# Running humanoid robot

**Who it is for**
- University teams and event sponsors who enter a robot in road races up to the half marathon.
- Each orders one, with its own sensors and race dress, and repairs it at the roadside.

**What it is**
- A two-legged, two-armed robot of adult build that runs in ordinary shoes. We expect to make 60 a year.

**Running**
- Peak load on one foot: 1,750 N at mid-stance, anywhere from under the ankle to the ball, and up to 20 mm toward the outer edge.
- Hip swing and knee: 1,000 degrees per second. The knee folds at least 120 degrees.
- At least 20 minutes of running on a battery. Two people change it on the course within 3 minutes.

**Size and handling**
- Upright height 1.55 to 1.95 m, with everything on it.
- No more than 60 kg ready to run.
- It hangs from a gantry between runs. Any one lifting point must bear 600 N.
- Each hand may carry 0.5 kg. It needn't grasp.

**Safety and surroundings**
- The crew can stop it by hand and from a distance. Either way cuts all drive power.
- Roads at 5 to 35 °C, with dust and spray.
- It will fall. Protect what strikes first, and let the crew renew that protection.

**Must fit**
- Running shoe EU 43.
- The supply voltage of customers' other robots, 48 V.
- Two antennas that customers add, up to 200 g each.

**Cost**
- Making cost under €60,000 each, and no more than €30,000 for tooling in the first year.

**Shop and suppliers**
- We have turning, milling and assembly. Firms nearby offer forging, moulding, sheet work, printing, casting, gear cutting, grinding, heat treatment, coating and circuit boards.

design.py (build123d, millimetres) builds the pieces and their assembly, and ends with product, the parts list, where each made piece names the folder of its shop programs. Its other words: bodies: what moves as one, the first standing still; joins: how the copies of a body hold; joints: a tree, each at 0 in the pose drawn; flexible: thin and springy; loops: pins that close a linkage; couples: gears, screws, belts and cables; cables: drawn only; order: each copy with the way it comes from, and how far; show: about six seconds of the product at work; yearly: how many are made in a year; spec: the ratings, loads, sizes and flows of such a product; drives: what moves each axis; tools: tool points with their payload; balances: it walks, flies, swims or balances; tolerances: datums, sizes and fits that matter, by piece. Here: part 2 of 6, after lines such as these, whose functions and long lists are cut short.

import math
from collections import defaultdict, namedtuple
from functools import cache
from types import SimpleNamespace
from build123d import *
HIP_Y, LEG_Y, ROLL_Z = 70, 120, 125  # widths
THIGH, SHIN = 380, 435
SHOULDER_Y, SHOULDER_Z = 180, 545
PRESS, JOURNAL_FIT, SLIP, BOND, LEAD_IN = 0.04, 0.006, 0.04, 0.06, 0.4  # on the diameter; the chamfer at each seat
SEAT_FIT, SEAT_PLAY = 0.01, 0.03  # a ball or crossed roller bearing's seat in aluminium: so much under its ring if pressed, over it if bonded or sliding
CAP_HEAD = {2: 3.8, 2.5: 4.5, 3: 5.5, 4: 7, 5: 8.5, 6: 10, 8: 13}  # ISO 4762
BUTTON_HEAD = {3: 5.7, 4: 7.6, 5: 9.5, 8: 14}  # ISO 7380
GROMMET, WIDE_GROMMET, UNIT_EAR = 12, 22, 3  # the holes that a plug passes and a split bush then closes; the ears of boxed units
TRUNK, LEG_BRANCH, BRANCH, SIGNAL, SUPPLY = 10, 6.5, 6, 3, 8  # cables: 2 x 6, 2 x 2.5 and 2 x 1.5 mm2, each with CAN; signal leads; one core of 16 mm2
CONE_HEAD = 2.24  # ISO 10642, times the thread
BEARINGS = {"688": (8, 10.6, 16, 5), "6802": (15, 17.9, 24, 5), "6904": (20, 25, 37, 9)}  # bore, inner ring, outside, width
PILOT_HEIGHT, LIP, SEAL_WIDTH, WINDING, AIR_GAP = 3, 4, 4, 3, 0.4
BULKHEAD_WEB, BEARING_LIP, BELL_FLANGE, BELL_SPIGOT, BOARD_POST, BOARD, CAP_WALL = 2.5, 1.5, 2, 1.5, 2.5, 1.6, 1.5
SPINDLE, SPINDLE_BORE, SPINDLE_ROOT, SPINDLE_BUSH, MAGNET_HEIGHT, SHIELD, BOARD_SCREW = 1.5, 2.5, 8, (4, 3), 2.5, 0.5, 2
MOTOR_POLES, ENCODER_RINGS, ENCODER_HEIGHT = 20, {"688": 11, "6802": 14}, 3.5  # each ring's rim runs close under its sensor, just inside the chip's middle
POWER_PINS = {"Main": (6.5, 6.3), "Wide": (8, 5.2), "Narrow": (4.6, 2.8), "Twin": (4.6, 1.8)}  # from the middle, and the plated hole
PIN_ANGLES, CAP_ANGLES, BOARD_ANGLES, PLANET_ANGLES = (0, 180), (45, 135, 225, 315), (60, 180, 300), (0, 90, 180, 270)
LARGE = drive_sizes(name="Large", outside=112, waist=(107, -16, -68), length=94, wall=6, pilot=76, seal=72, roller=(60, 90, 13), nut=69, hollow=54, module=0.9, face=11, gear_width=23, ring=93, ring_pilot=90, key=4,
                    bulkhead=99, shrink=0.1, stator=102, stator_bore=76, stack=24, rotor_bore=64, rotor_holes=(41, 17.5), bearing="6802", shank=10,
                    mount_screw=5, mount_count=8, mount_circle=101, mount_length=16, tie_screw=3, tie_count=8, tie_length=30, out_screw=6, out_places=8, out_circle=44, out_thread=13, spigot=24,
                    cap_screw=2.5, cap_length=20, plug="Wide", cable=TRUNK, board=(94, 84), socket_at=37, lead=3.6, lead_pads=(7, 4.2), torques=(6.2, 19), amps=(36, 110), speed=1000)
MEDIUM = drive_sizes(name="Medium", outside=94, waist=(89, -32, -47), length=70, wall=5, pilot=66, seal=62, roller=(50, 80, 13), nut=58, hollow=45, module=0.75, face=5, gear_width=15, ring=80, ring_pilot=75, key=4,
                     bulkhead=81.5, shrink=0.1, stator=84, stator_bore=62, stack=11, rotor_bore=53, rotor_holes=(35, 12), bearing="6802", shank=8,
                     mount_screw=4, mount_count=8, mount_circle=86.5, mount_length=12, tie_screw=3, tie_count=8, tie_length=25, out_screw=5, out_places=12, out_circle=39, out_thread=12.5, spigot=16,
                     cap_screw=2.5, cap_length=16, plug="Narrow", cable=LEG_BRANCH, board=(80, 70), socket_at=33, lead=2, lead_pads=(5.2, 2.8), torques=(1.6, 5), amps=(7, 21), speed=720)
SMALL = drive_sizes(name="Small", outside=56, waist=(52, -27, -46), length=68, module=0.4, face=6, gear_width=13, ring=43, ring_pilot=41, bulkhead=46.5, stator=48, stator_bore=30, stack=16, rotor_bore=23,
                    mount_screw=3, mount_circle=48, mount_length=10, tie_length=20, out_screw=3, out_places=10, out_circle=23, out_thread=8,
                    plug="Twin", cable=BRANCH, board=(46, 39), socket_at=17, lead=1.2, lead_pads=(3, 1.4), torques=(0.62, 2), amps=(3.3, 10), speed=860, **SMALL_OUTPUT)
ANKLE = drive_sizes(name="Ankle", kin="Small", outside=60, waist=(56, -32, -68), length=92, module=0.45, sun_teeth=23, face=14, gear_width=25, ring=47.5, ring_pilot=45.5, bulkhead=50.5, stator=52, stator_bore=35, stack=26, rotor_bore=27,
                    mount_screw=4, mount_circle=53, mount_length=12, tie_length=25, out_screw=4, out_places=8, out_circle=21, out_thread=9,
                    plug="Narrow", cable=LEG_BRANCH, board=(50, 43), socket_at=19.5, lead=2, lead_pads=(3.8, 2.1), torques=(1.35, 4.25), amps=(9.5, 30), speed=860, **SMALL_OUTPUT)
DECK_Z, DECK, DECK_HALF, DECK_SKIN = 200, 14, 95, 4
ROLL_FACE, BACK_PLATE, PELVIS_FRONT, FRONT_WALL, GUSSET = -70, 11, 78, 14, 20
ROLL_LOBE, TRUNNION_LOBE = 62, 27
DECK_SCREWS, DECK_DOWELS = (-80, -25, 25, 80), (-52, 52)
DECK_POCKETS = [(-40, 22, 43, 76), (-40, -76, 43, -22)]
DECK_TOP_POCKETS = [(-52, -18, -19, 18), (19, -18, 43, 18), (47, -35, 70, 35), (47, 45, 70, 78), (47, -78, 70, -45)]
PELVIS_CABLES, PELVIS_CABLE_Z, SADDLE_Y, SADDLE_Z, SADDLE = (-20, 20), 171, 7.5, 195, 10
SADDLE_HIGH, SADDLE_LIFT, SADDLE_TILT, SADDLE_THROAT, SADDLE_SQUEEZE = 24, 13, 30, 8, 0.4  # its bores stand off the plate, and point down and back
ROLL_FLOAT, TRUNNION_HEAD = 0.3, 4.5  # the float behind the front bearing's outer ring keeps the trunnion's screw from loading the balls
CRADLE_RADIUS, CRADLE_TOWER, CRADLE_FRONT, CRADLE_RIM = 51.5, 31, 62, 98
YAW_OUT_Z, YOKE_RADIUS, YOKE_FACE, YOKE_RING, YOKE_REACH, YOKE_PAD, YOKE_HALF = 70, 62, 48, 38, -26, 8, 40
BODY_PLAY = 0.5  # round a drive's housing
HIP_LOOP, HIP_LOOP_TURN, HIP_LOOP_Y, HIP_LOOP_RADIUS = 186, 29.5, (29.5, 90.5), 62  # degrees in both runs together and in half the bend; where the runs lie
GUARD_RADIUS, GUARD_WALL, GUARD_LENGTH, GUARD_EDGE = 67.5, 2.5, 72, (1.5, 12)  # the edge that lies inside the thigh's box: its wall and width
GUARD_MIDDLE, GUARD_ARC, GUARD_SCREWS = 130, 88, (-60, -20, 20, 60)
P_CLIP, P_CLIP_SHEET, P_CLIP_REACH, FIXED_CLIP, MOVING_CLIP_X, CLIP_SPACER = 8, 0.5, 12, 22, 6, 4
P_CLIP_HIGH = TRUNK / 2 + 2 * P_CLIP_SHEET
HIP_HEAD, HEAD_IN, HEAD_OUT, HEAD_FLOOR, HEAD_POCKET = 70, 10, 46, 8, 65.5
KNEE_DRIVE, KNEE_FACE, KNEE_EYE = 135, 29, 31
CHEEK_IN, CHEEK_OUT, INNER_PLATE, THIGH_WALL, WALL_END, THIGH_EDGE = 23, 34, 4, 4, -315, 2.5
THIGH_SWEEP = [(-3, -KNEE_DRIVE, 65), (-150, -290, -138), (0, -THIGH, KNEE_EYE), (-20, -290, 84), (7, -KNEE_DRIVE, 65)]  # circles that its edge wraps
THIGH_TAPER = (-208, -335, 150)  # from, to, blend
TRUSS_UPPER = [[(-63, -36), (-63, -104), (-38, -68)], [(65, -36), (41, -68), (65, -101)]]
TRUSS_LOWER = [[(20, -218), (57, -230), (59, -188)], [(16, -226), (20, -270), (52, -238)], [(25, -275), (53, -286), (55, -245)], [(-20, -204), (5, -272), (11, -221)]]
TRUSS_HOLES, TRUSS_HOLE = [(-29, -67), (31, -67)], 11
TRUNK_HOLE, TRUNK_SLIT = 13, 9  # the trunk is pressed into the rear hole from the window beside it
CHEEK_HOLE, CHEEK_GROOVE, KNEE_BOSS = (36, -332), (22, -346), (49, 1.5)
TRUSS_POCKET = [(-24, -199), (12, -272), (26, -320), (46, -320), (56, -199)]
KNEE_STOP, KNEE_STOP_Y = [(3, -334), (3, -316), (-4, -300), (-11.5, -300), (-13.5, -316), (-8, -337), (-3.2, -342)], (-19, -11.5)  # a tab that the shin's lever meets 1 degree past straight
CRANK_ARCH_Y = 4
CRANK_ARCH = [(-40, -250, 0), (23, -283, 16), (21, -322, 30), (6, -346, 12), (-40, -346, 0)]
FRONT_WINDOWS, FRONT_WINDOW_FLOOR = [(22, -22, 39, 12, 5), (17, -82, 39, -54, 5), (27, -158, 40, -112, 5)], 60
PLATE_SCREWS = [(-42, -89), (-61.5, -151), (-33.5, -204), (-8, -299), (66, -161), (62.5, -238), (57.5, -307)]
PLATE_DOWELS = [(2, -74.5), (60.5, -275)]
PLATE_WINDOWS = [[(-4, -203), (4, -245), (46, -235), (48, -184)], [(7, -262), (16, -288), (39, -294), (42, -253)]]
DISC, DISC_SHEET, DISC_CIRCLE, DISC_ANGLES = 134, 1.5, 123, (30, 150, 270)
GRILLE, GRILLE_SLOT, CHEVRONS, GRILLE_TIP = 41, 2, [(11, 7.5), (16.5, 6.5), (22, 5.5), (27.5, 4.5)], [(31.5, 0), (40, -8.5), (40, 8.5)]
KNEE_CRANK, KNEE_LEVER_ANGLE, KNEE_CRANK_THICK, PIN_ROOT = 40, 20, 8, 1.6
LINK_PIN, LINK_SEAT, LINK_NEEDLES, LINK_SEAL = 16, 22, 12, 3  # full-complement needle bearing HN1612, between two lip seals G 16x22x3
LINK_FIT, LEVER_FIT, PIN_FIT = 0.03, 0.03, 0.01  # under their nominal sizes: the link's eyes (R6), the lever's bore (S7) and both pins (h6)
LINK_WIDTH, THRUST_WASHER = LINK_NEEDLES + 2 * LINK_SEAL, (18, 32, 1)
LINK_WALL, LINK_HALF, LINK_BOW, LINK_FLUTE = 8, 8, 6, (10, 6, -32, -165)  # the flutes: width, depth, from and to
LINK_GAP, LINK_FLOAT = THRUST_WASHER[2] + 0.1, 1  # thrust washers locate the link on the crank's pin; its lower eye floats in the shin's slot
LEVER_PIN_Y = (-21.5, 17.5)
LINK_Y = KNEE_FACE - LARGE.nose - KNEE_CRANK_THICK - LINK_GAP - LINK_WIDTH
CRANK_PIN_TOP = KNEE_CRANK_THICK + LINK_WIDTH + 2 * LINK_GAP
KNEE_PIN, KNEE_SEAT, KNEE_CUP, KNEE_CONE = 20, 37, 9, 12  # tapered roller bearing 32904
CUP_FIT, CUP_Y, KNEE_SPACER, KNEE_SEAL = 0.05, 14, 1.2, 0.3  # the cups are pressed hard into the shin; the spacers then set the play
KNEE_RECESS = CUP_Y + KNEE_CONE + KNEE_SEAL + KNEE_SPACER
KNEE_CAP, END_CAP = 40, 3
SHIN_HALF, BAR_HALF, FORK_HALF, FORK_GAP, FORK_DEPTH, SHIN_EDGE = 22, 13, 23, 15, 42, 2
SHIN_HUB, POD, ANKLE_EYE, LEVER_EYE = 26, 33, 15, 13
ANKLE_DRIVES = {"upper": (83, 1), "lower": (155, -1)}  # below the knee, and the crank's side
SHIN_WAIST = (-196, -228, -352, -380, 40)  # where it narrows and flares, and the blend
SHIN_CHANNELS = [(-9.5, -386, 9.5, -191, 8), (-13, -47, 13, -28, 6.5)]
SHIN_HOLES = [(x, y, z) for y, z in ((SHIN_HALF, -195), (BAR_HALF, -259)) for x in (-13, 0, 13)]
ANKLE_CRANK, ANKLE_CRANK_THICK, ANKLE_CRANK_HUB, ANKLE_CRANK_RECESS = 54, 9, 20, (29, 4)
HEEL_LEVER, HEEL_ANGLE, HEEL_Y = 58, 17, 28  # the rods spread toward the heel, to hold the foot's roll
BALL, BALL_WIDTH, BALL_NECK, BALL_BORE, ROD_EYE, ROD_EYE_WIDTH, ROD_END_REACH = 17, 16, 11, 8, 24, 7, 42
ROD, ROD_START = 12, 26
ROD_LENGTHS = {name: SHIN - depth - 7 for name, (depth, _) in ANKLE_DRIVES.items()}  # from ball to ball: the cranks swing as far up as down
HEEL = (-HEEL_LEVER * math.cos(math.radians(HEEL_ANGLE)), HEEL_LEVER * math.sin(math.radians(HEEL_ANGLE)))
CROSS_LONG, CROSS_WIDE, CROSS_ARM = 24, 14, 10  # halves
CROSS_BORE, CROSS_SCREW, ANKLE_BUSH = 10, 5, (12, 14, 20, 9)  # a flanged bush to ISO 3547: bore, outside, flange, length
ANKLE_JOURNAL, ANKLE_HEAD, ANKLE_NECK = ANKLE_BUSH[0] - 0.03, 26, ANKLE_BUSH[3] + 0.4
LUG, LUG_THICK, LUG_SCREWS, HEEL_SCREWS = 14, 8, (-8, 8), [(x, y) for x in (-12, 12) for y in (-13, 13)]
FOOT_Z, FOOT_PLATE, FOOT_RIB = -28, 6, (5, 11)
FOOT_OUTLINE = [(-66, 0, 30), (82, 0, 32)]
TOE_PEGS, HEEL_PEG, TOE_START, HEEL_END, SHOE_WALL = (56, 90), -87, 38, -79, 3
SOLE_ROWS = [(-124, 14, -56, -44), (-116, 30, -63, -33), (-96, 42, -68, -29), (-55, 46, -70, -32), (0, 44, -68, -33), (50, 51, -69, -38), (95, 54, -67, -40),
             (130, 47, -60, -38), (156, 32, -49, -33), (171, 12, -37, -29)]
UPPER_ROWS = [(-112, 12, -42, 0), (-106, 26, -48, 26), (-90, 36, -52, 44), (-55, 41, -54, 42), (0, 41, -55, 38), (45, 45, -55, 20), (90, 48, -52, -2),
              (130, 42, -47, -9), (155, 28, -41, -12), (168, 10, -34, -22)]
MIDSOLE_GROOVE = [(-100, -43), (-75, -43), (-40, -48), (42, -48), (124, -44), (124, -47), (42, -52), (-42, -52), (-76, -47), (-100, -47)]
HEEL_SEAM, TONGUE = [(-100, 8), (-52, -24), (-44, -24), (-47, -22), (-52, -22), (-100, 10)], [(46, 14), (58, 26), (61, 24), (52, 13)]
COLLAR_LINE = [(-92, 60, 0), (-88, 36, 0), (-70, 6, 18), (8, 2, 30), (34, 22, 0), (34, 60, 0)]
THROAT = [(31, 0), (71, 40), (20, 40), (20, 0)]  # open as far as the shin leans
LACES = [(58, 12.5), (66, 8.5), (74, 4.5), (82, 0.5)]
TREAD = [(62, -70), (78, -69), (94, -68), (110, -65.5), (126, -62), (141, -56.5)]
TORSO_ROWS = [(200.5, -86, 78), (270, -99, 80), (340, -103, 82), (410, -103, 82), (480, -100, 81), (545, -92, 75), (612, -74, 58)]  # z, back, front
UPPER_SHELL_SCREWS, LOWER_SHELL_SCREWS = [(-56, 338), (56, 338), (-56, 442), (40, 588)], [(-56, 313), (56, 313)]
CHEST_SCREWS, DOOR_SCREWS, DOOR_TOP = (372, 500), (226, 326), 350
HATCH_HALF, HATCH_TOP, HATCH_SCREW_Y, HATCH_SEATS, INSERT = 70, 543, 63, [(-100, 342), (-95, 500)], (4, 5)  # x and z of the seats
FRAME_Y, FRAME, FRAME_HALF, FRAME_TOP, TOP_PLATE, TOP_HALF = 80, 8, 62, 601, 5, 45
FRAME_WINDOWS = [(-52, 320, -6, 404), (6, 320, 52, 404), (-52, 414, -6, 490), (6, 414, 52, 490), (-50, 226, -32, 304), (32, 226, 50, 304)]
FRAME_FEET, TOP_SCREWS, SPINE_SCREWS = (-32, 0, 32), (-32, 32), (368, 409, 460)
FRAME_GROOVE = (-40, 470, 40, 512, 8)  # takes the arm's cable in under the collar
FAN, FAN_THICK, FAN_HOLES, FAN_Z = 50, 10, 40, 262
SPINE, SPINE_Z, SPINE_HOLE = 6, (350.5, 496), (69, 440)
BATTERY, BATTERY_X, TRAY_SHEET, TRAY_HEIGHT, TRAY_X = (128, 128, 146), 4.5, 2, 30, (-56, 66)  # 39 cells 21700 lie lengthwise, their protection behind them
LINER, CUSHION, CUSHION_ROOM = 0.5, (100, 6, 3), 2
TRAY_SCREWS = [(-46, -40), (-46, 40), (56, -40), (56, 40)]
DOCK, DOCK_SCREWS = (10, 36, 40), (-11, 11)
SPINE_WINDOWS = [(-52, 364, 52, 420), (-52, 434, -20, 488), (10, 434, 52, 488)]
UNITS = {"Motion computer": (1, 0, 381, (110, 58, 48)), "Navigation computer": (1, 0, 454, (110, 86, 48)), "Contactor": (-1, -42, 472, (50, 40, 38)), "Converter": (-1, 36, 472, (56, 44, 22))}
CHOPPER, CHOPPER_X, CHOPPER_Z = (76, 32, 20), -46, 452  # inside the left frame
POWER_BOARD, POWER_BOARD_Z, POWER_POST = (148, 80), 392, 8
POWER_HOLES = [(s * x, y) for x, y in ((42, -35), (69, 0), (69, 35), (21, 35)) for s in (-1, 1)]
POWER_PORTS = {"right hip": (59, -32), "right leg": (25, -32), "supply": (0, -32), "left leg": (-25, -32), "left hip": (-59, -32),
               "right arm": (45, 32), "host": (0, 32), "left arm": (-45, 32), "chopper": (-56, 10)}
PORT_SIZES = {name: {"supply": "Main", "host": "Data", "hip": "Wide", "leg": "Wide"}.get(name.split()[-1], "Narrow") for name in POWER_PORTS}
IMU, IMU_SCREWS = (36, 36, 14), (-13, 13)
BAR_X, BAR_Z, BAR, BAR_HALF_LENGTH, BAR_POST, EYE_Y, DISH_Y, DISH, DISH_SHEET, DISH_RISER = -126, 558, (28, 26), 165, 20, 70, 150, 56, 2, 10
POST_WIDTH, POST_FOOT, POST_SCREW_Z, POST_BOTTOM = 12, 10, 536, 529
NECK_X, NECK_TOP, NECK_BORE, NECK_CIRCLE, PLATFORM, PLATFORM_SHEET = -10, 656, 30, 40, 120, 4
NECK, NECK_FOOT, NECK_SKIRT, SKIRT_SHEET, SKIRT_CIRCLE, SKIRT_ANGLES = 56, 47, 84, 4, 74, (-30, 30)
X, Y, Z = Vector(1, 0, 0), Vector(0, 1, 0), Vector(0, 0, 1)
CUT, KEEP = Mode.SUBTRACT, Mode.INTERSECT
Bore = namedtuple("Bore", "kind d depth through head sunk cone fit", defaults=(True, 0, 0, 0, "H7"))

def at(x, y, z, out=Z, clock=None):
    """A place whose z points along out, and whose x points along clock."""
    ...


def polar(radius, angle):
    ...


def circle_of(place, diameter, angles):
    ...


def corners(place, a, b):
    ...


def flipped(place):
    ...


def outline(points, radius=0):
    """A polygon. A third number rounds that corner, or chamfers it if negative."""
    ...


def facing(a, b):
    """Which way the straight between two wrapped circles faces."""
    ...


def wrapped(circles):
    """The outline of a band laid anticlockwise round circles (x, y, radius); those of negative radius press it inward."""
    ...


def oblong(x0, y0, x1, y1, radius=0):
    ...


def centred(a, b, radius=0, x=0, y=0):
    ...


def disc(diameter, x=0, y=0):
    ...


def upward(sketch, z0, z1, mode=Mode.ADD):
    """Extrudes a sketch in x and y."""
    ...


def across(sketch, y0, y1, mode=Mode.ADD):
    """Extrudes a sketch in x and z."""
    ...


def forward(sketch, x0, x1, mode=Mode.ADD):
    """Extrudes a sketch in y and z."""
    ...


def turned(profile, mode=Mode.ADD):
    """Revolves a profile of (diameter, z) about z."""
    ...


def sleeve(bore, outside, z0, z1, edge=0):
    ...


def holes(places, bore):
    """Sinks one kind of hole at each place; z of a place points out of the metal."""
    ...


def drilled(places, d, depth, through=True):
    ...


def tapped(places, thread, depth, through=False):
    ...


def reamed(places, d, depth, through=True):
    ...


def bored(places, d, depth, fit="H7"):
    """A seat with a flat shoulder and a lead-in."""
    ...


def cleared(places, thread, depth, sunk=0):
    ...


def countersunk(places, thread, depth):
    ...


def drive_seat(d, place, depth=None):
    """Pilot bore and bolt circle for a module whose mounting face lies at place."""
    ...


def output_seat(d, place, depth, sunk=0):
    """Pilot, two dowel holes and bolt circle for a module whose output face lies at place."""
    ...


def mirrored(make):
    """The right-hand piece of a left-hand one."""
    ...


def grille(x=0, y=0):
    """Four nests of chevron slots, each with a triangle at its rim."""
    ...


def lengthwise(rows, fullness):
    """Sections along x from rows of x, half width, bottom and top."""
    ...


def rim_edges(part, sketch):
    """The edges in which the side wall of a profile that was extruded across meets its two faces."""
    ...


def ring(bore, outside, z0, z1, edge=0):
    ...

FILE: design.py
def encoder_ring(outside):
    """A ring of half as many poles as the motor has, on a steel back. Its field dies out toward the axis; the driver's calibration takes out the output magnet's stray field."""
    floor, cup, back = SPINDLE_BUSH[0] + BOND, SPINDLE_BUSH[0] + 2.5, outside - 1  # the back ends inside the bearing's inner ring
    with BuildPart() as p:
        turned([(floor, 0), (back, 0), (back, -SHIELD), (outside, -SHIELD), (outside, -ENCODER_HEIGHT), (cup, -ENCODER_HEIGHT), (cup, -SHIELD), (floor, -SHIELD)])
    return p.part


def make_rotor_magnet():
    return encoder_ring(ENCODER_RINGS[LARGE.bearing])


def make_small_rotor_magnet():
    return encoder_ring(ENCODER_RINGS[SMALL.bearing])


def make_output_magnet():
    return ring(SPINDLE + BOND, 4, -MAGNET_HEIGHT - 0.3, -SHIELD - 0.3)


def ball_row(diameter, width):
    return [(diameter, 0.3 * width), (diameter + 1.4, 0.5 * width), (diameter, 0.7 * width)]


def bearing_inner(code):
    bore, shoulder, _, width = BEARINGS[code]
    with BuildPart() as p:
        turned([(bore, width, -0.3), (bore, 0, -0.3), (shoulder, 0), *ball_row(shoulder, width), (shoulder, width)])
    return p.part


def bearing_outer(code):
    _, shoulder, outside, width = BEARINGS[code]
    with BuildPart() as p:
        turned([(outside, width, -0.3), (outside, 0, -0.3), (shoulder + 0.1, 0), *ball_row(shoulder + 0.1, width), (shoulder + 0.1, width)])
    return p.part


def screw(standard, thread, length):
    with BuildPart() as p:
        if standard == "ISO4762":
            top, head = thread, [(CAP_HEAD[thread], thread), (CAP_HEAD[thread], 0), (thread, 0)]
        elif standard == "ISO10642":
            top, head = 0, [(CONE_HEAD * thread, 0), (thread, (1 - CONE_HEAD) * thread / 2)]
        else:
            top, wide = (0.55 * thread, BUTTON_HEAD[thread]) if standard == "ISO7380" else (0.83 * thread, 1.9 * thread)
            head = [(0.5 * wide, top), (0.9 * wide, 0.4 * top), (wide, 0), (thread, 0)]
        turned([(0, top), *head, (thread, -length), (0, -length)])
        upward(outline([polar(0.36 * thread, a) for a in range(0, 360, 60)]), top - 0.4 * thread, top, CUT)
    return p.part


# ---------------------------------------------------------------- pelvis and hips
DECK_BACK = ROLL_FACE + BACK_PLATE
DECK_MIDDLE = DECK_Z - DECK / 2
FRAME_MIDDLE = FRAME_Y + FRAME / 2
YAW_FACE = YAW_OUT_Z + MEDIUM.nose
ROLL_OUT = ROLL_FACE + LARGE.nose


def make_pelvis():
    """Deck and front wall in one, with the seats of the cradles' front bearings."""
    under, inner = DECK_Z - DECK, PELVIS_FRONT - FRONT_WALL
    _, _, seat, width = BEARINGS["6904"]
    lobes = [at(PELVIS_FRONT, s * HIP_Y, ROLL_Z, X) for s in (-1, 1)]
    low = ROLL_Z - TRUNNION_LOBE
    with BuildPart() as p:
        across(outline([(DECK_BACK, DECK_Z), (DECK_BACK, under), (inner, under, GUSSET), (inner, low), (PELVIS_FRONT, low), (PELVIS_FRONT, DECK_Z, 6)]), -DECK_HALF, DECK_HALF)
        forward(outline([(-DECK_HALF, DECK_Z), (-DECK_HALF, low, 25), (-46, low, 22), (-28, 156, 14), (28, 156, 14), (46, low, 22), (DECK_HALF, low, 25), (DECK_HALF, DECK_Z)]),
                DECK_BACK, PELVIS_FRONT, KEEP)
        upward(Sketch([oblong(*pocket, 11) for pocket in DECK_POCKETS]), under, DECK_Z - DECK_SKIN, CUT)
        upward(Sketch([oblong(*pocket, 6.5) for pocket in DECK_TOP_POCKETS]), under + DECK_SKIN, DECK_Z, CUT)
        forward(Sketch([disc(seat - 5, s * HIP_Y, ROLL_Z) for s in (-1, 1)]), inner, PELVIS_FRONT, CUT)
        bored(lobes, seat + SEAT_PLAY, width)
        tapped([at(DECK_BACK, y, DECK_MIDDLE, -X) for y in DECK_SCREWS], 6, 11)
        reamed([at(DECK_BACK, y, DECK_MIDDLE, -X) for y in DECK_DOWELS], 5, 8, through=False)
        cleared([at(x, s * FRAME_MIDDLE, under, -Z) for x in FRAME_FEET for s in (-1, 1)], 5, DECK, 6)
        tapped([Pos(x, y, DECK_Z) for x, y in TRAY_SCREWS], 3, 7)
        tapped([at(x, 0, under, -Z) for x in IMU_SCREWS], 3, 7)  # inertial unit
    return p.part


def make_pelvis_back():
    """The plate that both roll drives are bolted to."""
    with BuildPart() as p:
        forward(wrapped([(-HIP_Y, ROLL_Z, ROLL_LOBE), (0, 66, -26), (HIP_Y, ROLL_Z, ROLL_LOBE), (DECK_HALF - 10, DECK_Z - 10, 10), (10 - DECK_HALF, DECK_Z - 10, 10)]), ROLL_FACE, DECK_BACK)
        forward(Sketch([disc(LARGE.outside, s * HIP_Y, ROLL_Z) for s in (-1, 1)]), ROLL_FACE + LARGE.wall, DECK_BACK, CUT)
        drilled([at(DECK_BACK, y, PELVIS_CABLE_Z, X) for y in PELVIS_CABLES], WIDE_GROMMET, BACK_PLATE)
        tapped([at(ROLL_FACE, 0, SADDLE_Z, -X)], 3, BACK_PLATE, through=True)
        for s in (-1, 1):
            drive_seat(LARGE, at(ROLL_FACE, s * HIP_Y, ROLL_Z, X, Z))
        cleared([at(ROLL_FACE, y, DECK_MIDDLE, -X) for y in DECK_SCREWS], 6, BACK_PLATE)
        reamed([at(DECK_BACK, y, DECK_MIDDLE, X) for y in DECK_DOWELS], 5, BACK_PLATE)
        tapped([Pos(ROLL_FACE + BACK_PLATE / 2, y, DECK_Z) for y in DOCK_SCREWS], 4, 9)
    return p.part


def make_cable_saddle():
    """Grips both legs' trunks above the roll drives, and aims them into their bows. They are pressed in through slots, which the pelvis then shuts."""
    with BuildPart() as p:
        forward(outline([(-SADDLE_Y - 7.5, 0, 0), (SADDLE_Y + 7.5, 0, 0), (SADDLE_Y + 7.5, SADDLE_HIGH), (-SADDLE_Y - 7.5, SADDLE_HIGH)], 5), -SADDLE / 2, SADDLE / 2)
        for y in (-SADDLE_Y, SADDLE_Y):
            upward(oblong(-SADDLE, y - SADDLE_THROAT / 2, SADDLE, y + SADDLE_THROAT / 2), 0, SADDLE_LIFT, CUT)
            with Locations(Pos(0, y, SADDLE_LIFT) * Rot(0, 90 + SADDLE_TILT, 0)):
                Cylinder((TRUNK - SADDLE_SQUEEZE) / 2, 2 * SADDLE, mode=CUT)
        cleared([Pos(0, 0, SADDLE_HIGH)], 3, SADDLE_HIGH)
    return p.part


def make_cable_guard():
    """A tray on the pitch drive's cap. It carries both runs of the trunk's loop, and its bend over the hip's whole range."""
    inside, foot, (edge, wide) = 2 * GUARD_RADIUS, LARGE.cap_circle - 10, GUARD_EDGE
    outside = inside + 2 * GUARD_WALL
    with BuildPart() as p:
        turned([(foot, 0), (foot, GUARD_WALL), (outside, GUARD_WALL, 3), (outside, wide + 3 - GUARD_LENGTH), (inside + 2 * edge, wide - GUARD_LENGTH),
                (inside + 2 * edge, -GUARD_LENGTH), (inside, -GUARD_LENGTH, 1), (inside, 0, 1)])
        upward(outline([(0, 0), *[polar(outside, k * GUARD_ARC / 2) for k in range(-2, 3)]]), -GUARD_LENGTH, GUARD_WALL, KEEP)
        cleared(circle_of(Pos(0, 0, GUARD_WALL), LARGE.cap_circle, GUARD_SCREWS), LARGE.cap_screw, GUARD_WALL)
    return p.part


def make_trunk_clip():
    """A P-clip, drawn shut: its screw stands at the origin, and the cable lies along its y."""
    t, bore = P_CLIP_SHEET, TRUNK - 0.3
    with BuildPart() as p:
        across(oblong(-3, 0, P_CLIP_REACH, 2 * t) + disc(bore + 2 * t, P_CLIP_REACH, P_CLIP_HIGH), -P_CLIP / 2, P_CLIP / 2)
        across(disc(bore, P_CLIP_REACH, P_CLIP_HIGH), -P_CLIP / 2, P_CLIP / 2, CUT)
        drilled([Pos(0, 0, 2 * t)], 3.2, 2 * t)
    return p.part


def make_clip_spacer():
    return ring(2.7, 6, 0, CLIP_SPACER)


def make_roll_cradle():
    """A cup for the upright yaw drive, between two towers on the roll axis."""
    floor, tower = YAW_FACE - MEDIUM.wall, CRADLE_TOWER
    output = at(ROLL_OUT, 0, ROLL_Z, X, Z)
    length = CRADLE_FRONT - ROLL_OUT
    with BuildPart() as p:
        upward(wrapped([(ROLL_OUT + 4, tower - 2, 4), (ROLL_OUT + 4, 2 - tower, 4), (0, 0, CRADLE_RADIUS), (CRADLE_FRONT - 4, -10, 4), (CRADLE_FRONT - 4, 10, 4), (0, 0, CRADLE_RADIUS)]),
               floor, ROLL_Z + tower)
        forward(wrapped([(-60, floor, 0), (60, floor, 0), (60, CRADLE_RIM, 0), (tower + 13, CRADLE_RIM + 12, -12), (0, ROLL_Z, tower), (-tower - 13, CRADLE_RIM + 12, -12), (-60, CRADLE_RIM, 0)]),
                ROLL_OUT, CRADLE_FRONT, KEEP)
        upward(disc(MEDIUM.outside + 2 * BODY_PLAY), YAW_FACE, ROLL_Z + tower, CUT)
        drive_seat(MEDIUM, at(0, 0, YAW_FACE, -Z, -X))
        bored([flipped(output)], LARGE.spigot, PILOT_HEIGHT + 0.5)
        reamed(circle_of(flipped(output), LARGE.out_circle, PIN_ANGLES), LARGE.out_screw, -ROLL_OUT - MEDIUM.outside / 2)
        cleared(circle_of(flipped(output), LARGE.out_circle, LARGE.out_angles), LARGE.out_screw, 6)
        holes(circle_of(output * Pos(0, 0, length), LARGE.out_circle, LARGE.out_angles), Bore("counterbore", CAP_HEAD[LARGE.out_screw] + 1, length - 6))  # the driver passes the front tower
        bored([at(CRADLE_FRONT, 0, ROLL_Z, X)], BEARINGS["6904"][0], 5)
        tapped([at(CRADLE_FRONT - 5, 0, ROLL_Z, X)], 6, 10, through=True)
    return p.part


def make_roll_trunnion():
    """A flanged stub axle, pressed into its bearing up to the shoulder; its screw draws it down on the floor of its seat."""
    bore, shoulder, _, _ = BEARINGS["6904"]
    length, journal = PELVIS_FRONT - CRADLE_FRONT + 5 + ROLL_FLOAT, bore + JOURNAL_FIT
    with BuildPart() as p:
        turned([(0, TRUNNION_HEAD), (KNEE_CAP, TRUNNION_HEAD, -0.8), (KNEE_CAP, 0.5), (shoulder - 0.5, 0.5), (shoulder - 0.5, 0), (journal, 0), (journal, -length, -LEAD_IN), (0, -length)])
        countersunk([Pos(0, 0, TRUNNION_HEAD)], 6, TRUNNION_HEAD + length)
    return p.part


def make_hip_yoke():
    """Hangs on the yaw output; a ring at its outer end carries the pitch drive."""
    wall, pad = YOKE_FACE + LARGE.wall, YAW_OUT_Z - YOKE_PAD
    with BuildPart() as p:
        across(wrapped([(0, 0, YOKE_RADIUS), (27, YAW_OUT_Z - 8, 8), (-27, YAW_OUT_Z - 8, 8)]), YOKE_REACH, wall + 4)
        across(oblong(-70, -70, 70, YOKE_HALF), YOKE_REACH, YOKE_RING, CUT)
        across(disc(LARGE.outside + 2 * BODY_PLAY), YOKE_REACH, YOKE_FACE, CUT)
        across(oblong(-30, 30, 30, pad, 8.5), YOKE_REACH, 25, CUT)  # room for the yaw screws' heads
        across(disc(LARGE.outside), wall, wall + 4, CUT)
        drive_seat(LARGE, at(0, YOKE_FACE, 0, Y))
        output_seat(MEDIUM, at(0, 0, YAW_OUT_Z, -Z), YOKE_PAD)
    return p.part


# ---------------------------------------------------------------- thigh and knee
PLATE_FACE = INNER_PLATE - CHEEK_OUT
BOX_TOP = THIGH_SWEEP[0][2] - KNEE_DRIVE
MOVING_CLIP = (MOVING_CLIP_X, HIP_LOOP_Y[1] + P_CLIP_REACH - LEG_Y, BOX_TOP)
THIGH_FRONT_LEAN = -facing(*THIGH_SWEEP[-2:])


def make_left_thigh():
    """A truss with the hip's head outboard, the knee drive's seat, and a box for crank and link inboard."""
    side = wrapped([(0, 0, HIP_HEAD), *THIGH_SWEEP])
    start, end, blend = THIGH_TAPER
    with BuildSketch() as head_pocket:
        Circle(HEAD_POCKET)
        with Locations(*[polar(DISC_CIRCLE / 2, a) for a in DISC_ANGLES]):
            Circle(5, mode=CUT)
        fillet([v for v in head_pocket.vertices() if min(math.dist((v.X, v.Y), polar(HEAD_POCKET, a)) for a in DISC_ANGLES) < 6 and math.hypot(v.X, v.Y) > HEAD_POCKET - 0.01], 9)
    with BuildSketch() as box:
        add(wrapped([(x, z, r - THIGH_WALL) for x, z, r in THIGH_SWEEP]))
        with Locations(*PLATE_SCREWS, *PLATE_DOWELS):
            Circle(4.5, mode=CUT)
        offset(amount=-8.5)
        offset(amount=8.5)  # rounds the corners at the bosses
    with BuildPart() as p:
        across(side, HEAD_IN, HEAD_OUT)
        forward(outline([(HEAD_OUT, 100), (HEAD_OUT, start, blend), (CHEEK_OUT, end, blend), (CHEEK_OUT, -450), (0, -450), (0, 100)]), -100, 100, KEEP)
        fillet([e for e in rim_edges(p.part, side) if e.center().Y > CHEEK_IN], THIGH_EDGE)
        across(wrapped(THIGH_SWEEP), PLATE_FACE, HEAD_IN)
        across(box.sketch, PLATE_FACE, KNEE_FACE - LARGE.wall, CUT)
        across(outline(TRUSS_POCKET, 9), HEAD_IN, CHEEK_IN + 3, CUT)
        across(oblong(-100, -450, 100, WALL_END), PLATE_FACE, CHEEK_IN, CUT)  # the shin's head swings here
        across(outline(KNEE_STOP), *KNEE_STOP_Y)  # hangs from the rear wall, between link and ankle cable
        across(oblong(-75, -126, -47, -97), PLATE_FACE, PLATE_FACE + 12, CUT)  # the ankle cable enters here
        across(outline(CRANK_ARCH), CRANK_ARCH_Y, HEAD_OUT, CUT)  # the upper ankle crank folds into it
        across(head_pocket.sketch, HEAD_IN + HEAD_FLOOR, HEAD_OUT, CUT)
        across(Sketch([disc(26, *polar(47, a)) for a in range(0, 360, 60)]), HEAD_IN, HEAD_OUT, CUT)
        across(disc(LARGE.outside + 2 * BODY_PLAY, 0, -KNEE_DRIVE), KNEE_FACE, HEAD_OUT, CUT)
        across(Sketch([outline(window, 4.2) for window in TRUSS_UPPER + TRUSS_LOWER]), HEAD_IN, HEAD_OUT, CUT)
        forward(Sketch([oblong(*window) for window in FRONT_WINDOWS]), FRONT_WINDOW_FLOOR, 80, CUT)
        across(disc(KNEE_SEAT + 1, 0, -THIGH), CHEEK_IN, KNEE_RECESS, CUT)
        across(disc(KNEE_BOSS[0], 0, -THIGH) - disc(KNEE_CAP + 1, 0, -THIGH), CHEEK_OUT, CHEEK_OUT + KNEE_BOSS[1])
        across(wrapped([(*CHEEK_HOLE, 1.6), (*CHEEK_GROOVE, 1.6)]), CHEEK_OUT - 0.8, HEAD_OUT, CUT)
        (x, z), (u, w) = TRUSS_HOLES
        across(disc(TRUNK_HOLE, x, z) + centred(16, TRUNK_SLIT, 0, x - 8, z), HEAD_IN, HEAD_OUT, CUT)
        drilled([at(u, HEAD_OUT, w, Y)], TRUSS_HOLE, HEAD_OUT - HEAD_IN)
        drilled([at(CHEEK_HOLE[0], CHEEK_IN, CHEEK_HOLE[1], -Y)], 4.5, CHEEK_OUT - CHEEK_IN + 1)
        bored([at(0, CHEEK_OUT, -THIGH, Y)], KNEE_PIN, CHEEK_OUT - KNEE_RECESS)
        output_seat(LARGE, at(0, HEAD_IN, 0, Y), HEAD_FLOOR)
        drive_seat(LARGE, at(0, KNEE_FACE, -KNEE_DRIVE, -Y))
        tapped([at(x, HEAD_OUT, z, Y) for x, z in (polar(DISC_CIRCLE / 2, a) for a in DISC_ANGLES)], 3, 8)
        tapped([at(x, PLATE_FACE, z, -Y) for x, z in PLATE_SCREWS], 4, 10)
        reamed([at(x, PLATE_FACE, z, -Y) for x, z in PLATE_DOWELS], 4, 6, through=False)
        tapped([Pos(*MOVING_CLIP)], LARGE.cap_screw, 9, through=True)
    return p.part


def make_right_thigh():
    return mirrored(make_left_thigh)

def make_left_inner_plate():
    """Closes the thigh's box and holds the inner end of the knee pin, which ties it to the stiff outer cheek."""
    side = wrapped(THIGH_SWEEP)
    with BuildPart() as p:
        across(side, -CHEEK_OUT, PLATE_FACE)
        fillet(p.faces().sort_by(Axis.Y)[0].edges(), 1.5)
        across(disc(2 * KNEE_EYE - 12, 0, -THIGH), PLATE_FACE, -CHEEK_IN)
        across(disc(2 * GRILLE + 6, 0, -KNEE_DRIVE), 2 - CHEEK_OUT, PLATE_FACE, CUT)
        across(grille(0, -KNEE_DRIVE), -CHEEK_OUT, PLATE_FACE, CUT)
        across(Sketch([outline(window, 7) for window in PLATE_WINDOWS]), -CHEEK_OUT, -CHEEK_IN, CUT)
        across(disc(KNEE_SEAT + 1, 0, -THIGH), -KNEE_RECESS, -CHEEK_IN, CUT)
        reamed([at(0, -KNEE_RECESS, -THIGH, Y)], KNEE_PIN, CHEEK_OUT - KNEE_RECESS)
        cleared([at(x, -CHEEK_OUT, z, -Y) for x, z in PLATE_SCREWS], 4, INNER_PLATE)
        reamed([at(x, PLATE_FACE, z, Y) for x, z in PLATE_DOWELS], 4, INNER_PLATE)
    return p.part


def make_right_inner_plate():
    return mirrored(make_left_inner_plate)


def make_hip_disc():
    with BuildPart() as p:
        upward(disc(DISC), 0, DISC_SHEET)
        upward(grille(), 0, DISC_SHEET, CUT)
        cleared(circle_of(Pos(0, 0, DISC_SHEET), DISC_CIRCLE, DISC_ANGLES), 3, DISC_SHEET)
    return p.part


def make_knee_crank():
    """Steel, in one piece with its pin, whose hard skin runs on round the root. Toward both ends of the knee's range the driver lowers the torque, so that the link never pulls with over 9.3 kN."""
    with BuildPart() as p:
        upward(wrapped([(0, 0, LARGE.flange / 2 + 1), (KNEE_CRANK, 0, THRUST_WASHER[1] / 2 - 1)]), 0, KNEE_CRANK_THICK)
        upward(disc(LINK_PIN - PIN_FIT, KNEE_CRANK), KNEE_CRANK_THICK, CRANK_PIN_TOP)
        fillet(p.edges(Select.LAST).filter_by(GeomType.CIRCLE).sort_by(Axis.Z)[0], PIN_ROOT)
        bored([flipped(Pos())], LARGE.spigot, KNEE_CRANK_THICK)
        reamed(circle_of(flipped(Pos()), LARGE.out_circle, PIN_ANGLES), LARGE.out_screw, KNEE_CRANK_THICK)
        countersunk(circle_of(Pos(0, 0, KNEE_CRANK_THICK), LARGE.out_circle, LARGE.out_angles), LARGE.out_screw, KNEE_CRANK_THICK)
        tapped([Pos(KNEE_CRANK, 0, CRANK_PIN_TOP)], 5, 8.5)
    return p.part


def pin_cap(outside):
    with BuildPart() as p:
        sleeve(0, outside, 0, END_CAP, LEAD_IN)
        countersunk([Pos(0, 0, END_CAP)], 5, END_CAP)
    return p.part


def make_link_cap():
    return pin_cap(THRUST_WASHER[1])


def make_knee_link():
    """Bowed near its lower eye, where it passes the knee pin in a deep bend."""
    length, eye = THIGH - KNEE_DRIVE, LINK_SEAT / 2 + LINK_WALL
    bow, (wide, deep, start, end) = 38 - length, LINK_FLUTE
    with BuildPart() as p:
        across(wrapped([(0, 0, eye), (-LINK_HALF - 30, -32, -30), (-LINK_HALF + 60, bow + 45, 60), (LINK_BOW - LINK_HALF - 30, bow, -30), (0, -length, eye),
                        (LINK_BOW + LINK_HALF - 30, bow, 30), (LINK_HALF + 60, bow + 36, -60), (LINK_HALF + 30, -32, -30)]), -LINK_WIDTH / 2, LINK_WIDTH / 2)
        for s in (-1, 1):
            across(wrapped([(0, z, wide / 2) for z in (start, end)]), *sorted((s * (LINK_WIDTH / 2 - deep), s * LINK_WIDTH / 2)), CUT)
        bored([at(0, LINK_WIDTH / 2, z, Y) for z in (0, -length)], LINK_SEAT - LINK_FIT, LINK_WIDTH, f"for {LINK_SEAT} R6")
    return p.part


def make_link_bearing():
    return ring(LINK_PIN + 0.02, LINK_SEAT, -LINK_NEEDLES / 2, LINK_NEEDLES / 2, 0.2)


def make_link_seal():
    """Pressed into the eye beside the needles. Drawn free: its rim is larger than the seat, and its lip smaller than the pin."""
    rim, lip, heel = LINK_SEAT + 0.2, LINK_PIN - 0.4, LINK_PIN + 0.6
    with BuildPart() as p:
        turned([(heel, 0), (rim, 0, -0.3), (rim, LINK_SEAL), (LINK_SEAT - 2, LINK_SEAL), (LINK_SEAT - 2, 1), (heel + 1.6, 1), (heel, LINK_SEAL - 0.3), (lip, LINK_SEAL - 0.8), (heel, 1)])
    return p.part


def make_thrust_washer():
    """The chamfer in its bore faces the crank's web, and clears the pin's root."""
    bore, outside, thick = THRUST_WASHER
    with BuildPart() as p:
        turned([(bore, 0, (bore - LINK_PIN) / 2 - PIN_ROOT), (outside, 0), (outside, thick), (bore, thick)])
    return p.part


def make_lever_pin():
    """Its cone leads it through the link's seals. It is pressed into the lever, and a screw holds it down on the floor of its bore."""
    journal, (start, end) = LINK_PIN - PIN_FIT, LEVER_PIN_Y
    with BuildPart() as p:
        turned([(0, start), (journal, start, -LEAD_IN), (journal, end - 1), (journal - 1, end), (0, end)])
        tapped([Pos(0, 0, end)], 5, 13)
    return p.part


def make_knee_pin():
    """Both caps are drawn hard on to its ends."""
    half = CHEEK_OUT
    with BuildPart() as p:
        sleeve(0, KNEE_PIN - 0.02, -half, half, 0.6)
        holes([Pos(0, 0, half), at(0, 0, -half, -Z)], Bore("tap", 6, 15, through=False, cone=7.5))
    return p.part


def make_bearing_32904_outer():
    with BuildPart() as p:
        turned([(30, 0), (KNEE_SEAT, 0, -0.3), (KNEE_SEAT, KNEE_CUP, -0.3), (34, KNEE_CUP)])
    return p.part


def make_bearing_32904_inner():
    with BuildPart() as p:
        turned([(KNEE_PIN, 0, -0.3), (29.9, 0), (33.9, KNEE_CUP), (29, KNEE_CUP + 1), (29, KNEE_CONE), (KNEE_PIN, KNEE_CONE, -0.3)])
    return p.part


def make_knee_seal():
    """A Nilos ring: clamped between cone and spacer, its rim springs against the cup's face. Drawn a tenth into it; the cheek's recess round it is packed with grease."""
    rim, bore, edge, t = KNEE_SEAT - 1.2, KNEE_PIN + 0.1, KNEE_CUP - KNEE_CONE - 0.1, KNEE_SEAL
    with BuildPart() as p:
        turned([(bore, 0), (rim - 2 * t, 0, 1), (rim - 2 * t, edge), (rim, edge), (rim, t, 1 + t), (bore, t)])
    return p.part


def make_knee_spacer():
    """Faced to measure, to set the bearings' preload."""
    return ring(KNEE_PIN + 0.1, KNEE_PIN + 9, 0, KNEE_SPACER)


def make_knee_cap():
    """Holds a cheek against its spacer and cone."""
    with BuildPart() as p:
        turned([(0, END_CAP), (KNEE_CAP, END_CAP, -0.8), (KNEE_CAP, 0), (0, 0)])
        countersunk([Pos(0, 0, END_CAP)], 6, END_CAP)
    return p.part


# ---------------------------------------------------------------- shin, ankle and foot
LEVER = polar(KNEE_CRANK, 90 - KNEE_LEVER_ANGLE)
SHIN_FRONT_LEAN = facing((0, -ANKLE_DRIVES["upper"][0], POD), (*LEVER, LEVER_EYE))


def make_left_shin():
    """Knee lever, two pods that face opposite ways, a slim bar and the ankle's fork."""
    upper, lower = (-z for z, _ in ANKLE_DRIVES.values())
    side = wrapped([(*LEVER, LEVER_EYE), (0, 0, SHIN_HUB), (-48, -39, -28), (0, upper, POD), (-56, (upper + lower) / 2, -32), (0, lower, POD), (-127, -200, -100),
                    (-5.5, -SHIN, ANKLE_EYE), (5.5, -SHIN, ANKLE_EYE), (127, -200, -100), (0, lower, POD), (0, upper, POD)])
    *stations, blend = SHIN_WAIST
    flank = [(SHIN_HALF, 80, 0), *[(y, z, blend) for y, z in zip((SHIN_HALF, BAR_HALF, BAR_HALF, FORK_HALF), stations)], (FORK_HALF, -SHIN - 40, 0)]
    with BuildPart() as p:
        across(side, -FORK_HALF - 1, FORK_HALF + 1)
        forward(outline(flank + [(-y, z, r) for y, z, r in reversed(flank)]), -60, 60, KEEP)
        fillet(rim_edges(p.part, side), SHIN_EDGE)
        forward(oblong(LINK_Y - LINK_FLOAT, -22, LINK_Y + LINK_WIDTH + LINK_FLOAT, 80, 6.5), -60, 60, CUT)
        forward(oblong(-FORK_GAP, -SHIN - 40, FORK_GAP, FORK_DEPTH - SHIN, 6.5), -60, 60, CUT)
        forward(Sketch([oblong(*channel) for channel in SHIN_CHANNELS]), -14, 60, CUT)
        across(disc(KNEE_PIN + 0.6), -SHIN_HALF, SHIN_HALF, CUT)  # a gap seal for the bearings' grease
        for s in (-1, 1):
            across(disc(KNEE_SEAT - 5), *sorted((s * (CUP_Y - 0.8), s * SHIN_HALF)), CUT)
        for depth, s in ANKLE_DRIVES.values():
            face = s * (SHIN_HALF - ANKLE.wall)
            across(disc(ANKLE.outside + BODY_PLAY, 0, -depth), *sorted((face, -s * SHIN_HALF)), CUT)
            drive_seat(ANKLE, at(0, face, -depth, Y * s))
        bored([at(0, s * SHIN_HALF, 0, Y * s) for s in (-1, 1)], KNEE_SEAT - CUP_FIT, SHIN_HALF - CUP_Y)
        bored([at(LEVER[0], -SHIN_HALF, LEVER[1], -Y)], LINK_PIN - LEVER_FIT, SHIN_HALF + LEVER_PIN_Y[1], f"for {LINK_PIN} S7")
        countersunk([at(LEVER[0], SHIN_HALF, LEVER[1], Y)], 5, SHIN_HALF - LEVER_PIN_Y[1])
        reamed([at(0, FORK_HALF, -SHIN, Y)], ANKLE_BUSH[1], 2 * FORK_HALF)
        drilled([at(*hole, Y) for hole in SHIN_HOLES], 3, 1.5, through=False)
    return p.part


def make_right_shin():
    return mirrored(make_left_shin)


def make_ankle_crank():
    recess, sunk = ANKLE_CRANK_RECESS
    with BuildPart() as p:
        upward(wrapped([(0, 0, ANKLE_CRANK_HUB), (34, -41, -30), (ANKLE_CRANK, 0, 8), (34, 41, -30)]), 0, ANKLE_CRANK_THICK)
        upward(disc(recess), ANKLE_CRANK_THICK - sunk, ANKLE_CRANK_THICK, CUT)
        output_seat(ANKLE, Pos(), ANKLE_CRANK_THICK - sunk)
        tapped([Pos(ANKLE_CRANK, 0, ANKLE_CRANK_THICK)], BALL_BORE, ANKLE_CRANK_THICK, through=True)
    return p.part


def push_rod(drive):
    length = ROD_LENGTHS[drive] - 2 * ROD_START
    with BuildPart() as p:
        sleeve(0, ROD, -length, 0, LEAD_IN)
        tapped([Pos(), at(0, 0, -length, -Z)], 8, ROD_END_REACH - ROD_START + 4)
    return p.part


def make_long_rod():
    return push_rod("upper")


def make_short_rod():
    return push_rod("lower")


def make_rod_end():
    with BuildPart() as p:
        across(disc(ROD_EYE), -ROD_EYE_WIDTH / 2, ROD_EYE_WIDTH / 2)
        turned([(0, -9), (6, -9), (6, -12.5), (8, -14), (8, -ROD_END_REACH), (0, -ROD_END_REACH)])
        Sphere(BALL / 2 + 0.05, rotation=(90, 0, 0), mode=CUT)
    return p.part


def make_rod_ball():
    with BuildPart() as p:
        Sphere(BALL / 2)
        upward(disc(BALL_NECK), -BALL_WIDTH / 2, BALL_WIDTH / 2)
        upward(disc(BALL_BORE + 0.02), -BALL, BALL, CUT)
    return p.part


def make_jam_nut():
    with BuildPart() as p:
        upward(outline([polar(7.5, a) for a in range(0, 360, 60)]), 0, 4)
        upward(disc(8), 0, 4, CUT)
    return p.part


def make_ankle_cross():
    with BuildPart() as p:
        upward(centred(2 * CROSS_LONG, 2 * CROSS_WIDE, 4), -CROSS_ARM, CROSS_ARM)
        reamed([at(CROSS_LONG, 0, 0, X)], CROSS_BORE, 2 * CROSS_LONG)
        reamed([at(0, CROSS_WIDE, 0, Y)], ANKLE_BUSH[0], 2 * CROSS_WIDE)
    return p.part


def make_ankle_pin():
    """Goes right through fork and cross, and is capped. The trunnions' screw passes through its middle and locks it; the small hole in its head shows the way of that screw."""
    under = CROSS_WIDE + ANKLE_NECK
    with BuildPart() as p:
        turned([(0, under + END_CAP), (ANKLE_HEAD, under + END_CAP, -0.8), (ANKLE_HEAD, under), (ANKLE_JOURNAL, under), (ANKLE_JOURNAL, -under, -LEAD_IN), (0, -under)])
        holes([at(0, 0, -under, -Z)], Bore("tap", 5, 9, through=False, cone=6))
        drilled([at(ANKLE_BUSH[0] / 2, 0, 0, X)], CROSS_SCREW + 0.3, ANKLE_BUSH[0])
        drilled([Pos(ANKLE_HEAD / 2 - 3.5, 0, under + END_CAP)], 2, END_CAP)
    return p.part


def make_ankle_pin_cap():
    return pin_cap(ANKLE_HEAD)


TRUNNION_TOP, TRUNNION_END = ANKLE_NECK + END_CAP, ANKLE_BUSH[0] / 2 + 0.5 - CROSS_LONG


def trunnion():
    """Pressed into the cross up to its shoulder. One screw draws the front one and the rear one together."""
    stub = CROSS_BORE + PRESS
    turned([(0, TRUNNION_TOP), (ANKLE_HEAD, TRUNNION_TOP, -0.8), (ANKLE_HEAD, ANKLE_NECK), (ANKLE_JOURNAL, ANKLE_NECK), (ANKLE_JOURNAL, 0), (stub, 0), (stub, TRUNNION_END, -0.6), (0, TRUNNION_END)])


def make_ankle_trunnion():
    with BuildPart() as p:
        trunnion()
        countersunk([Pos(0, 0, TRUNNION_TOP)], CROSS_SCREW, TRUNNION_TOP - TRUNNION_END)
    return p.part


def make_tapped_trunnion():
    with BuildPart() as p:
        trunnion()
        tapped([at(0, 0, TRUNNION_END, -Z)], CROSS_SCREW, 9)
    return p.part


def make_ankle_bush():
    """Its flange takes the cross's thrust."""
    bore, outside, flange, length = ANKLE_BUSH
    with BuildPart() as p:
        turned([(bore, 0.05), (flange, 0.05), (flange, 1), (outside + PRESS, 1), (outside + PRESS, length, -LEAD_IN), (bore, length, -0.3)])
    return p.part


def make_ankle_lug():
    """Stands on the foot plate, one before the cross and one behind it."""
    inner = CROSS_LONG + 1
    with BuildPart() as p:
        forward(wrapped([(0, 0, LUG - 2), (-LUG, FOOT_Z, 0), (LUG, FOOT_Z, 0)]), inner, inner + LUG_THICK)
        reamed([at(inner, 0, 0, -X)], ANKLE_BUSH[1], LUG_THICK)
        tapped([at(inner + LUG_THICK / 2, y, FOOT_Z, -Z) for y in LUG_SCREWS], 5, 12.5)
    return p.part


def make_heel_post():
    x, z = HEEL
    half = HEEL_Y - BALL_WIDTH / 2
    with BuildPart() as p:
        across(wrapped([(x, z, 8), (x - 12, FOOT_Z + 12, 6), (x - 18, FOOT_Z, 0), (x + 18, FOOT_Z, 0), (x + 12, FOOT_Z + 12, 6)]), -half, half)
        across(wrapped([(x, z - 16, 8), (x, FOOT_Z + 10, 7)]), -half, half, CUT)
        reamed([at(x, half, z, Y)], BALL_BORE, 2 * half)
        tapped([at(x + dx, y, FOOT_Z, -Z) for dx, y in HEEL_SCREWS], 5, 11.5)
    return p.part


def make_heel_shaft():
    half = HEEL_Y + BALL_WIDTH / 2 - 0.2
    with BuildPart() as p:
        sleeve(0, BALL_BORE - 0.02, -half, half, 0.3)
        tapped([Pos(0, 0, half), at(0, 0, -half, -Z)], 5, 9.5)
    return p.part


FOOT_SCREWS = [(s * (CROSS_LONG + 1 + LUG_THICK / 2), y) for s in (-1, 1) for y in LUG_SCREWS] + [(HEEL[0] + dx, y) for dx, y in HEEL_SCREWS]


INSOLE = FOOT_Z - FOOT_PLATE


def foot_form(play, mode):
    """A plate with a rib along each edge."""
    (back, _, _), (front, _, _) = FOOT_OUTLINE
    edge = lambda more: wrapped([(x, y, r + more) for x, y, r in FOOT_OUTLINE])
    upward(edge(play), INSOLE, FOOT_Z, mode)
    upward(Sketch((edge(play) - edge(-FOOT_RIB[0] - play)).faces()) & oblong(back + 2 - play, -40, front - 2 + play, 40), FOOT_Z, FOOT_Z + FOOT_RIB[1] + play, mode)


def make_foot_plate():
    with BuildPart() as p:
        foot_form(0, Mode.ADD)
        countersunk([at(x, y, INSOLE, -Z) for x, y in FOOT_SCREWS], 5, FOOT_PLATE)
        drilled([Pos(x, 0, FOOT_Z) for x in (HEEL_PEG, *TOE_PEGS)], 8, FOOT_PLATE)
    return p.part


@cache
def shoe_form(inset):
    """The upper's outside, or what lies so far inside it."""
    first, last = UPPER_ROWS[0][0], UPPER_ROWS[-1][0]
    with BuildPart() as p:
        loft(lengthwise([(x + inset * (first + last - 2 * x) / (last - first), half - inset, low + inset, top - inset) for x, half, low, top in UPPER_ROWS], 3))
    return p.part


@cache
def sole_form(inset):
    with BuildPart() as p:
        loft(lengthwise([(x, half - inset, low, top) for x, half, low, top in SOLE_ROWS], 5))
    return p.part


def filler(side, pegs, slots=()):
    """A length of the shoe's last, pegged on the foot plate."""
    last = shoe_form(SHOE_WALL)
    with BuildPart() as p:
        add(last)
        across(outline(side), -60, 60, KEEP)
        foot_form(0.3, CUT)
        for slot in slots:
            upward(oblong(*slot), INSOLE, 30, CUT)
        upward(Sketch([disc(7.6, x, 0) for x in pegs]), FOOT_Z - 4, FOOT_Z + 1)
    return p.part


def make_toe_filler():
    """Fills the shoe from under its laces to its tip, and slopes where the shin leans forward."""
    return filler([(TOE_START, INSOLE), (180, INSOLE), (180, 30), (TOE_START + 32, 30), (TOE_START, -2)], TOE_PEGS, [(TOE_START + 5, y, 140, y + 24, 6) for y in (-28.5, 4.5)])


def make_heel_filler():
    return filler([(-120, INSOLE), (HEEL_END, INSOLE), (HEEL_END, -4), (-120, -4)], [HEEL_PEG])


def make_shoe_sole():
    form, core, last = sole_form(0), sole_form(1.5), shoe_form(SHOE_WALL)
    with BuildPart() as groove:
        across(outline(MIDSOLE_GROOVE), -60, 60)
        add(core, mode=CUT)
    with BuildPart() as p:
        add(form)
        add(groove.part, mode=CUT)
        add(last)  # insole
        add(last.split(Plane.XY.offset(INSOLE)), mode=CUT)
        across(Sketch([disc(5, x, z) for x, z in TREAD]), -60, 60, CUT)
    return p.part


def make_shoe_upper():
    sole, form, lining, last = sole_form(0), shoe_form(0), shoe_form(1), shoe_form(SHOE_WALL)
    with BuildPart() as seam:
        across(outline(HEEL_SEAM), -60, 60)
        add(lining, mode=CUT)
    with BuildPart() as p:
        add(form)
        add(seam.part, mode=CUT)
        across(outline(COLLAR_LINE), -60, 60, CUT)
        across(outline(THROAT), -FORK_HALF - 7, FORK_HALF + 7, CUT)
        across(outline([(-104, 2), (-104, 9), (-124, 15), (-126, 7)], 2), -7, 7)  # heel loop
        across(Sketch([disc(6, x, z) for x, z in LACES]), -17, 17)
        across(outline(TONGUE), -14, 14)
        add(last, mode=CUT)
        add(sole, mode=CUT)
    return p.part


# ---------------------------------------------------------------- torso
TOP_Z = FRAME_TOP + TOP_PLATE
TRAY_FLOOR = DECK_Z + TRAY_SHEET
DOOR_RIB = BATTERY_X + BATTERY[0] / 2 + CUSHION_ROOM
HATCH_SCREWS = [at(x, s * HATCH_SCREW_Y, z, -X) for s in (-1, 1) for x, z in HATCH_SEATS]
POWER_PLACE = at(-SPINE / 2 - POWER_POST, 0, POWER_BOARD_Z, -X, -Y)
SPINE_PLACE = at(-SPINE / 2, 0, 0, X)
NECK_ANGLES, TORSO_TOP = (45, 135, 225, 315), TORSO_ROWS[-1][0]
SKIRT_PLACES = [Pos(NECK_X, 0, TORSO_TOP) * Rot(0, 0, a) for a in (0, 180)]
SKIRT_SCREWS = [screw for place in SKIRT_PLACES for screw in circle_of(place, SKIRT_CIRCLE, SKIRT_ANGLES)]
CROWN_SCREW, TOP_PLATE_END = at(0, 0, FRAME_TOP + TOP_PLATE / 2, Y), FRAME_Y + FRAME + 1  # above each shoulder the shell is screwed to the top plate's edge


def unit_place(name):
    side, y, z, _ = UNITS[name]
    return at(side * SPINE / 2, y, z, X * side, Y * side)


def unit_screws(size):
    """Through the two ears of a boxed unit."""
    return [Pos(s * (size[0] / 2 + 5), 0) for s in (-1, 1)]


def make_side_frame():
    """The same on both sides: y = 0 is its inner face."""
    half = FRAME_HALF
    both = lambda points: sorted({(s * x, z) for x, z in points for s in (-1, 1)})
    with BuildPart() as p:
        across(outline([(-half, DECK_Z), (half, DECK_Z), (half, 574, 10), (TOP_HALF, FRAME_TOP), (-TOP_HALF, FRAME_TOP), (-half, 574, 10)]), 0, FRAME)
        across(Sketch([oblong(*window, 7) for window in FRAME_WINDOWS] + [disc(FAN - 4, 0, FAN_Z)]), 0, FRAME, CUT)
        across(disc(MEDIUM.outside + 2, 0, SHOULDER_Z) + oblong(*FRAME_GROOVE), MEDIUM.wall, FRAME, CUT)
        drive_seat(MEDIUM, at(0, 0, SHOULDER_Z, Y))
        tapped([at(x, FRAME, z, Y) for x, z in both(UPPER_SHELL_SCREWS + LOWER_SHELL_SCREWS)], 3, FRAME, through=True)
        tapped(corners(at(0, FRAME, FAN_Z, Y), FAN_HOLES, FAN_HOLES), 3, FRAME, through=True)
        countersunk([at(0, FRAME, z, Y) for z in SPINE_SCREWS], 3, FRAME)
        tapped([at(x, FRAME / 2, DECK_Z, -Z) for x in FRAME_FEET], 5, 14)
        tapped([Pos(x, FRAME / 2, FRAME_TOP) for x in TOP_SCREWS], 4, 9)
        tapped([at(s * half, FRAME / 2, z, X * s) for z in CHEST_SCREWS + DOOR_SCREWS for s in (-1, 1)], 3, 7)
        tapped([at(s * half, FRAME / 2, z, X * s) for z in (BAR_Z, POST_SCREW_Z) for s in (-1, 1)], 5, 11)
        tapped([at(s * CHOPPER_X, 0, CHOPPER_Z, -Y, Z) * ear for ear in unit_screws(CHOPPER) for s in (-1, 1)], 3, FRAME, through=True)
    return p.part


def make_top_plate():
    with BuildPart() as p:
        upward(centred(2 * TOP_HALF, 2 * TOP_PLATE_END, 6), 0, TOP_PLATE)
        upward(Sketch([disc(NECK_BORE, NECK_X)] + [centred(60, 32, 8, 0, s * 54) for s in (-1, 1)]), 0, TOP_PLATE, CUT)
        countersunk([Pos(x, s * FRAME_MIDDLE, TOP_PLATE) for x in TOP_SCREWS for s in (-1, 1)], 4, TOP_PLATE)
        cleared(circle_of(Pos(NECK_X, 0, TOP_PLATE), NECK_CIRCLE, NECK_ANGLES), 4, TOP_PLATE)
        tapped([at(0, s * TOP_PLATE_END, TOP_PLATE / 2, Y * s) for s in (-1, 1)], 2.5, 7)
    return p.part


def make_spine():
    """Ties the side frames together and carries the electrics. Drawn flat: its x and y are the torso's y and z."""
    flat = SPINE_PLACE.inverse()
    with BuildPart() as p:
        upward(oblong(-FRAME_Y, SPINE_Z[0], FRAME_Y, SPINE_Z[1]), 0, SPINE)
        upward(Sketch([oblong(*window, 8) for window in SPINE_WINDOWS] + [disc(GROMMET, s * SPINE_HOLE[0], SPINE_HOLE[1]) for s in (-1, 1)]), 0, SPINE, CUT)
        tapped([flat * at(0, s * FRAME_Y, z, Y * s) for z in SPINE_SCREWS for s in (-1, 1)], 3, 9)
        tapped([flat * unit_place(name) * ear for name in UNITS for ear in unit_screws(UNITS[name][3])], 3, SPINE, through=True)
        tapped([flat * place for place in power_screws(-POWER_POST)], 3, SPINE, through=True)
    return p.part


def power_screws(height):
    return [POWER_PLACE * Pos(x, y, height) for x, y in POWER_HOLES]


def unit(size, fins=False):
    """A boxed unit with two ears."""
    wide, high, thick = size
    with BuildPart() as p:
        upward(centred(wide, high, 3), 0, thick)
        upward(Sketch([centred(12, 12, 2, ear.position.X) for ear in unit_screws(size)]), 0, UNIT_EAR)
        cleared([ear * Pos(0, 0, UNIT_EAR) for ear in unit_screws(size)], 3, UNIT_EAR)
        if fins:
            upward(Sketch([centred(4, high, 0, x) for x in range(-40, 41, 8)]), thick - 8, thick, CUT)
    return p.part


def make_power_board():
    pins = {place: POWER_PINS[PORT_SIZES[name]] for name, place in POWER_PORTS.items() if name != "host"}
    with BuildPart() as p:
        upward(centred(*POWER_BOARD), 0, BOARD)
        upward(Sketch([disc(pin, x + s * far, y) for (x, y), (far, pin) in pins.items() for s in (-1, 1)]), 0, BOARD, CUT)
        drilled([Pos(x, y, BOARD) for x, y in POWER_HOLES], 3.2, BOARD)
    return p.part


def grommet(hole, wall):
    """Slit, to go round a cable that is already laid."""
    with BuildPart() as p:
        turned([(9.6, 1), (hole + 3, 1, 0.6), (hole + 3, 0), (hole + 0.1, 0), (hole + 0.1, -wall, -LEAD_IN), (9.6, -wall)])
    return p.part


def make_leg_sleeve():
    return ring(TRUNK, TRUNK_HOLE + 0.3, 0, HEAD_OUT - HEAD_IN, LEAD_IN)
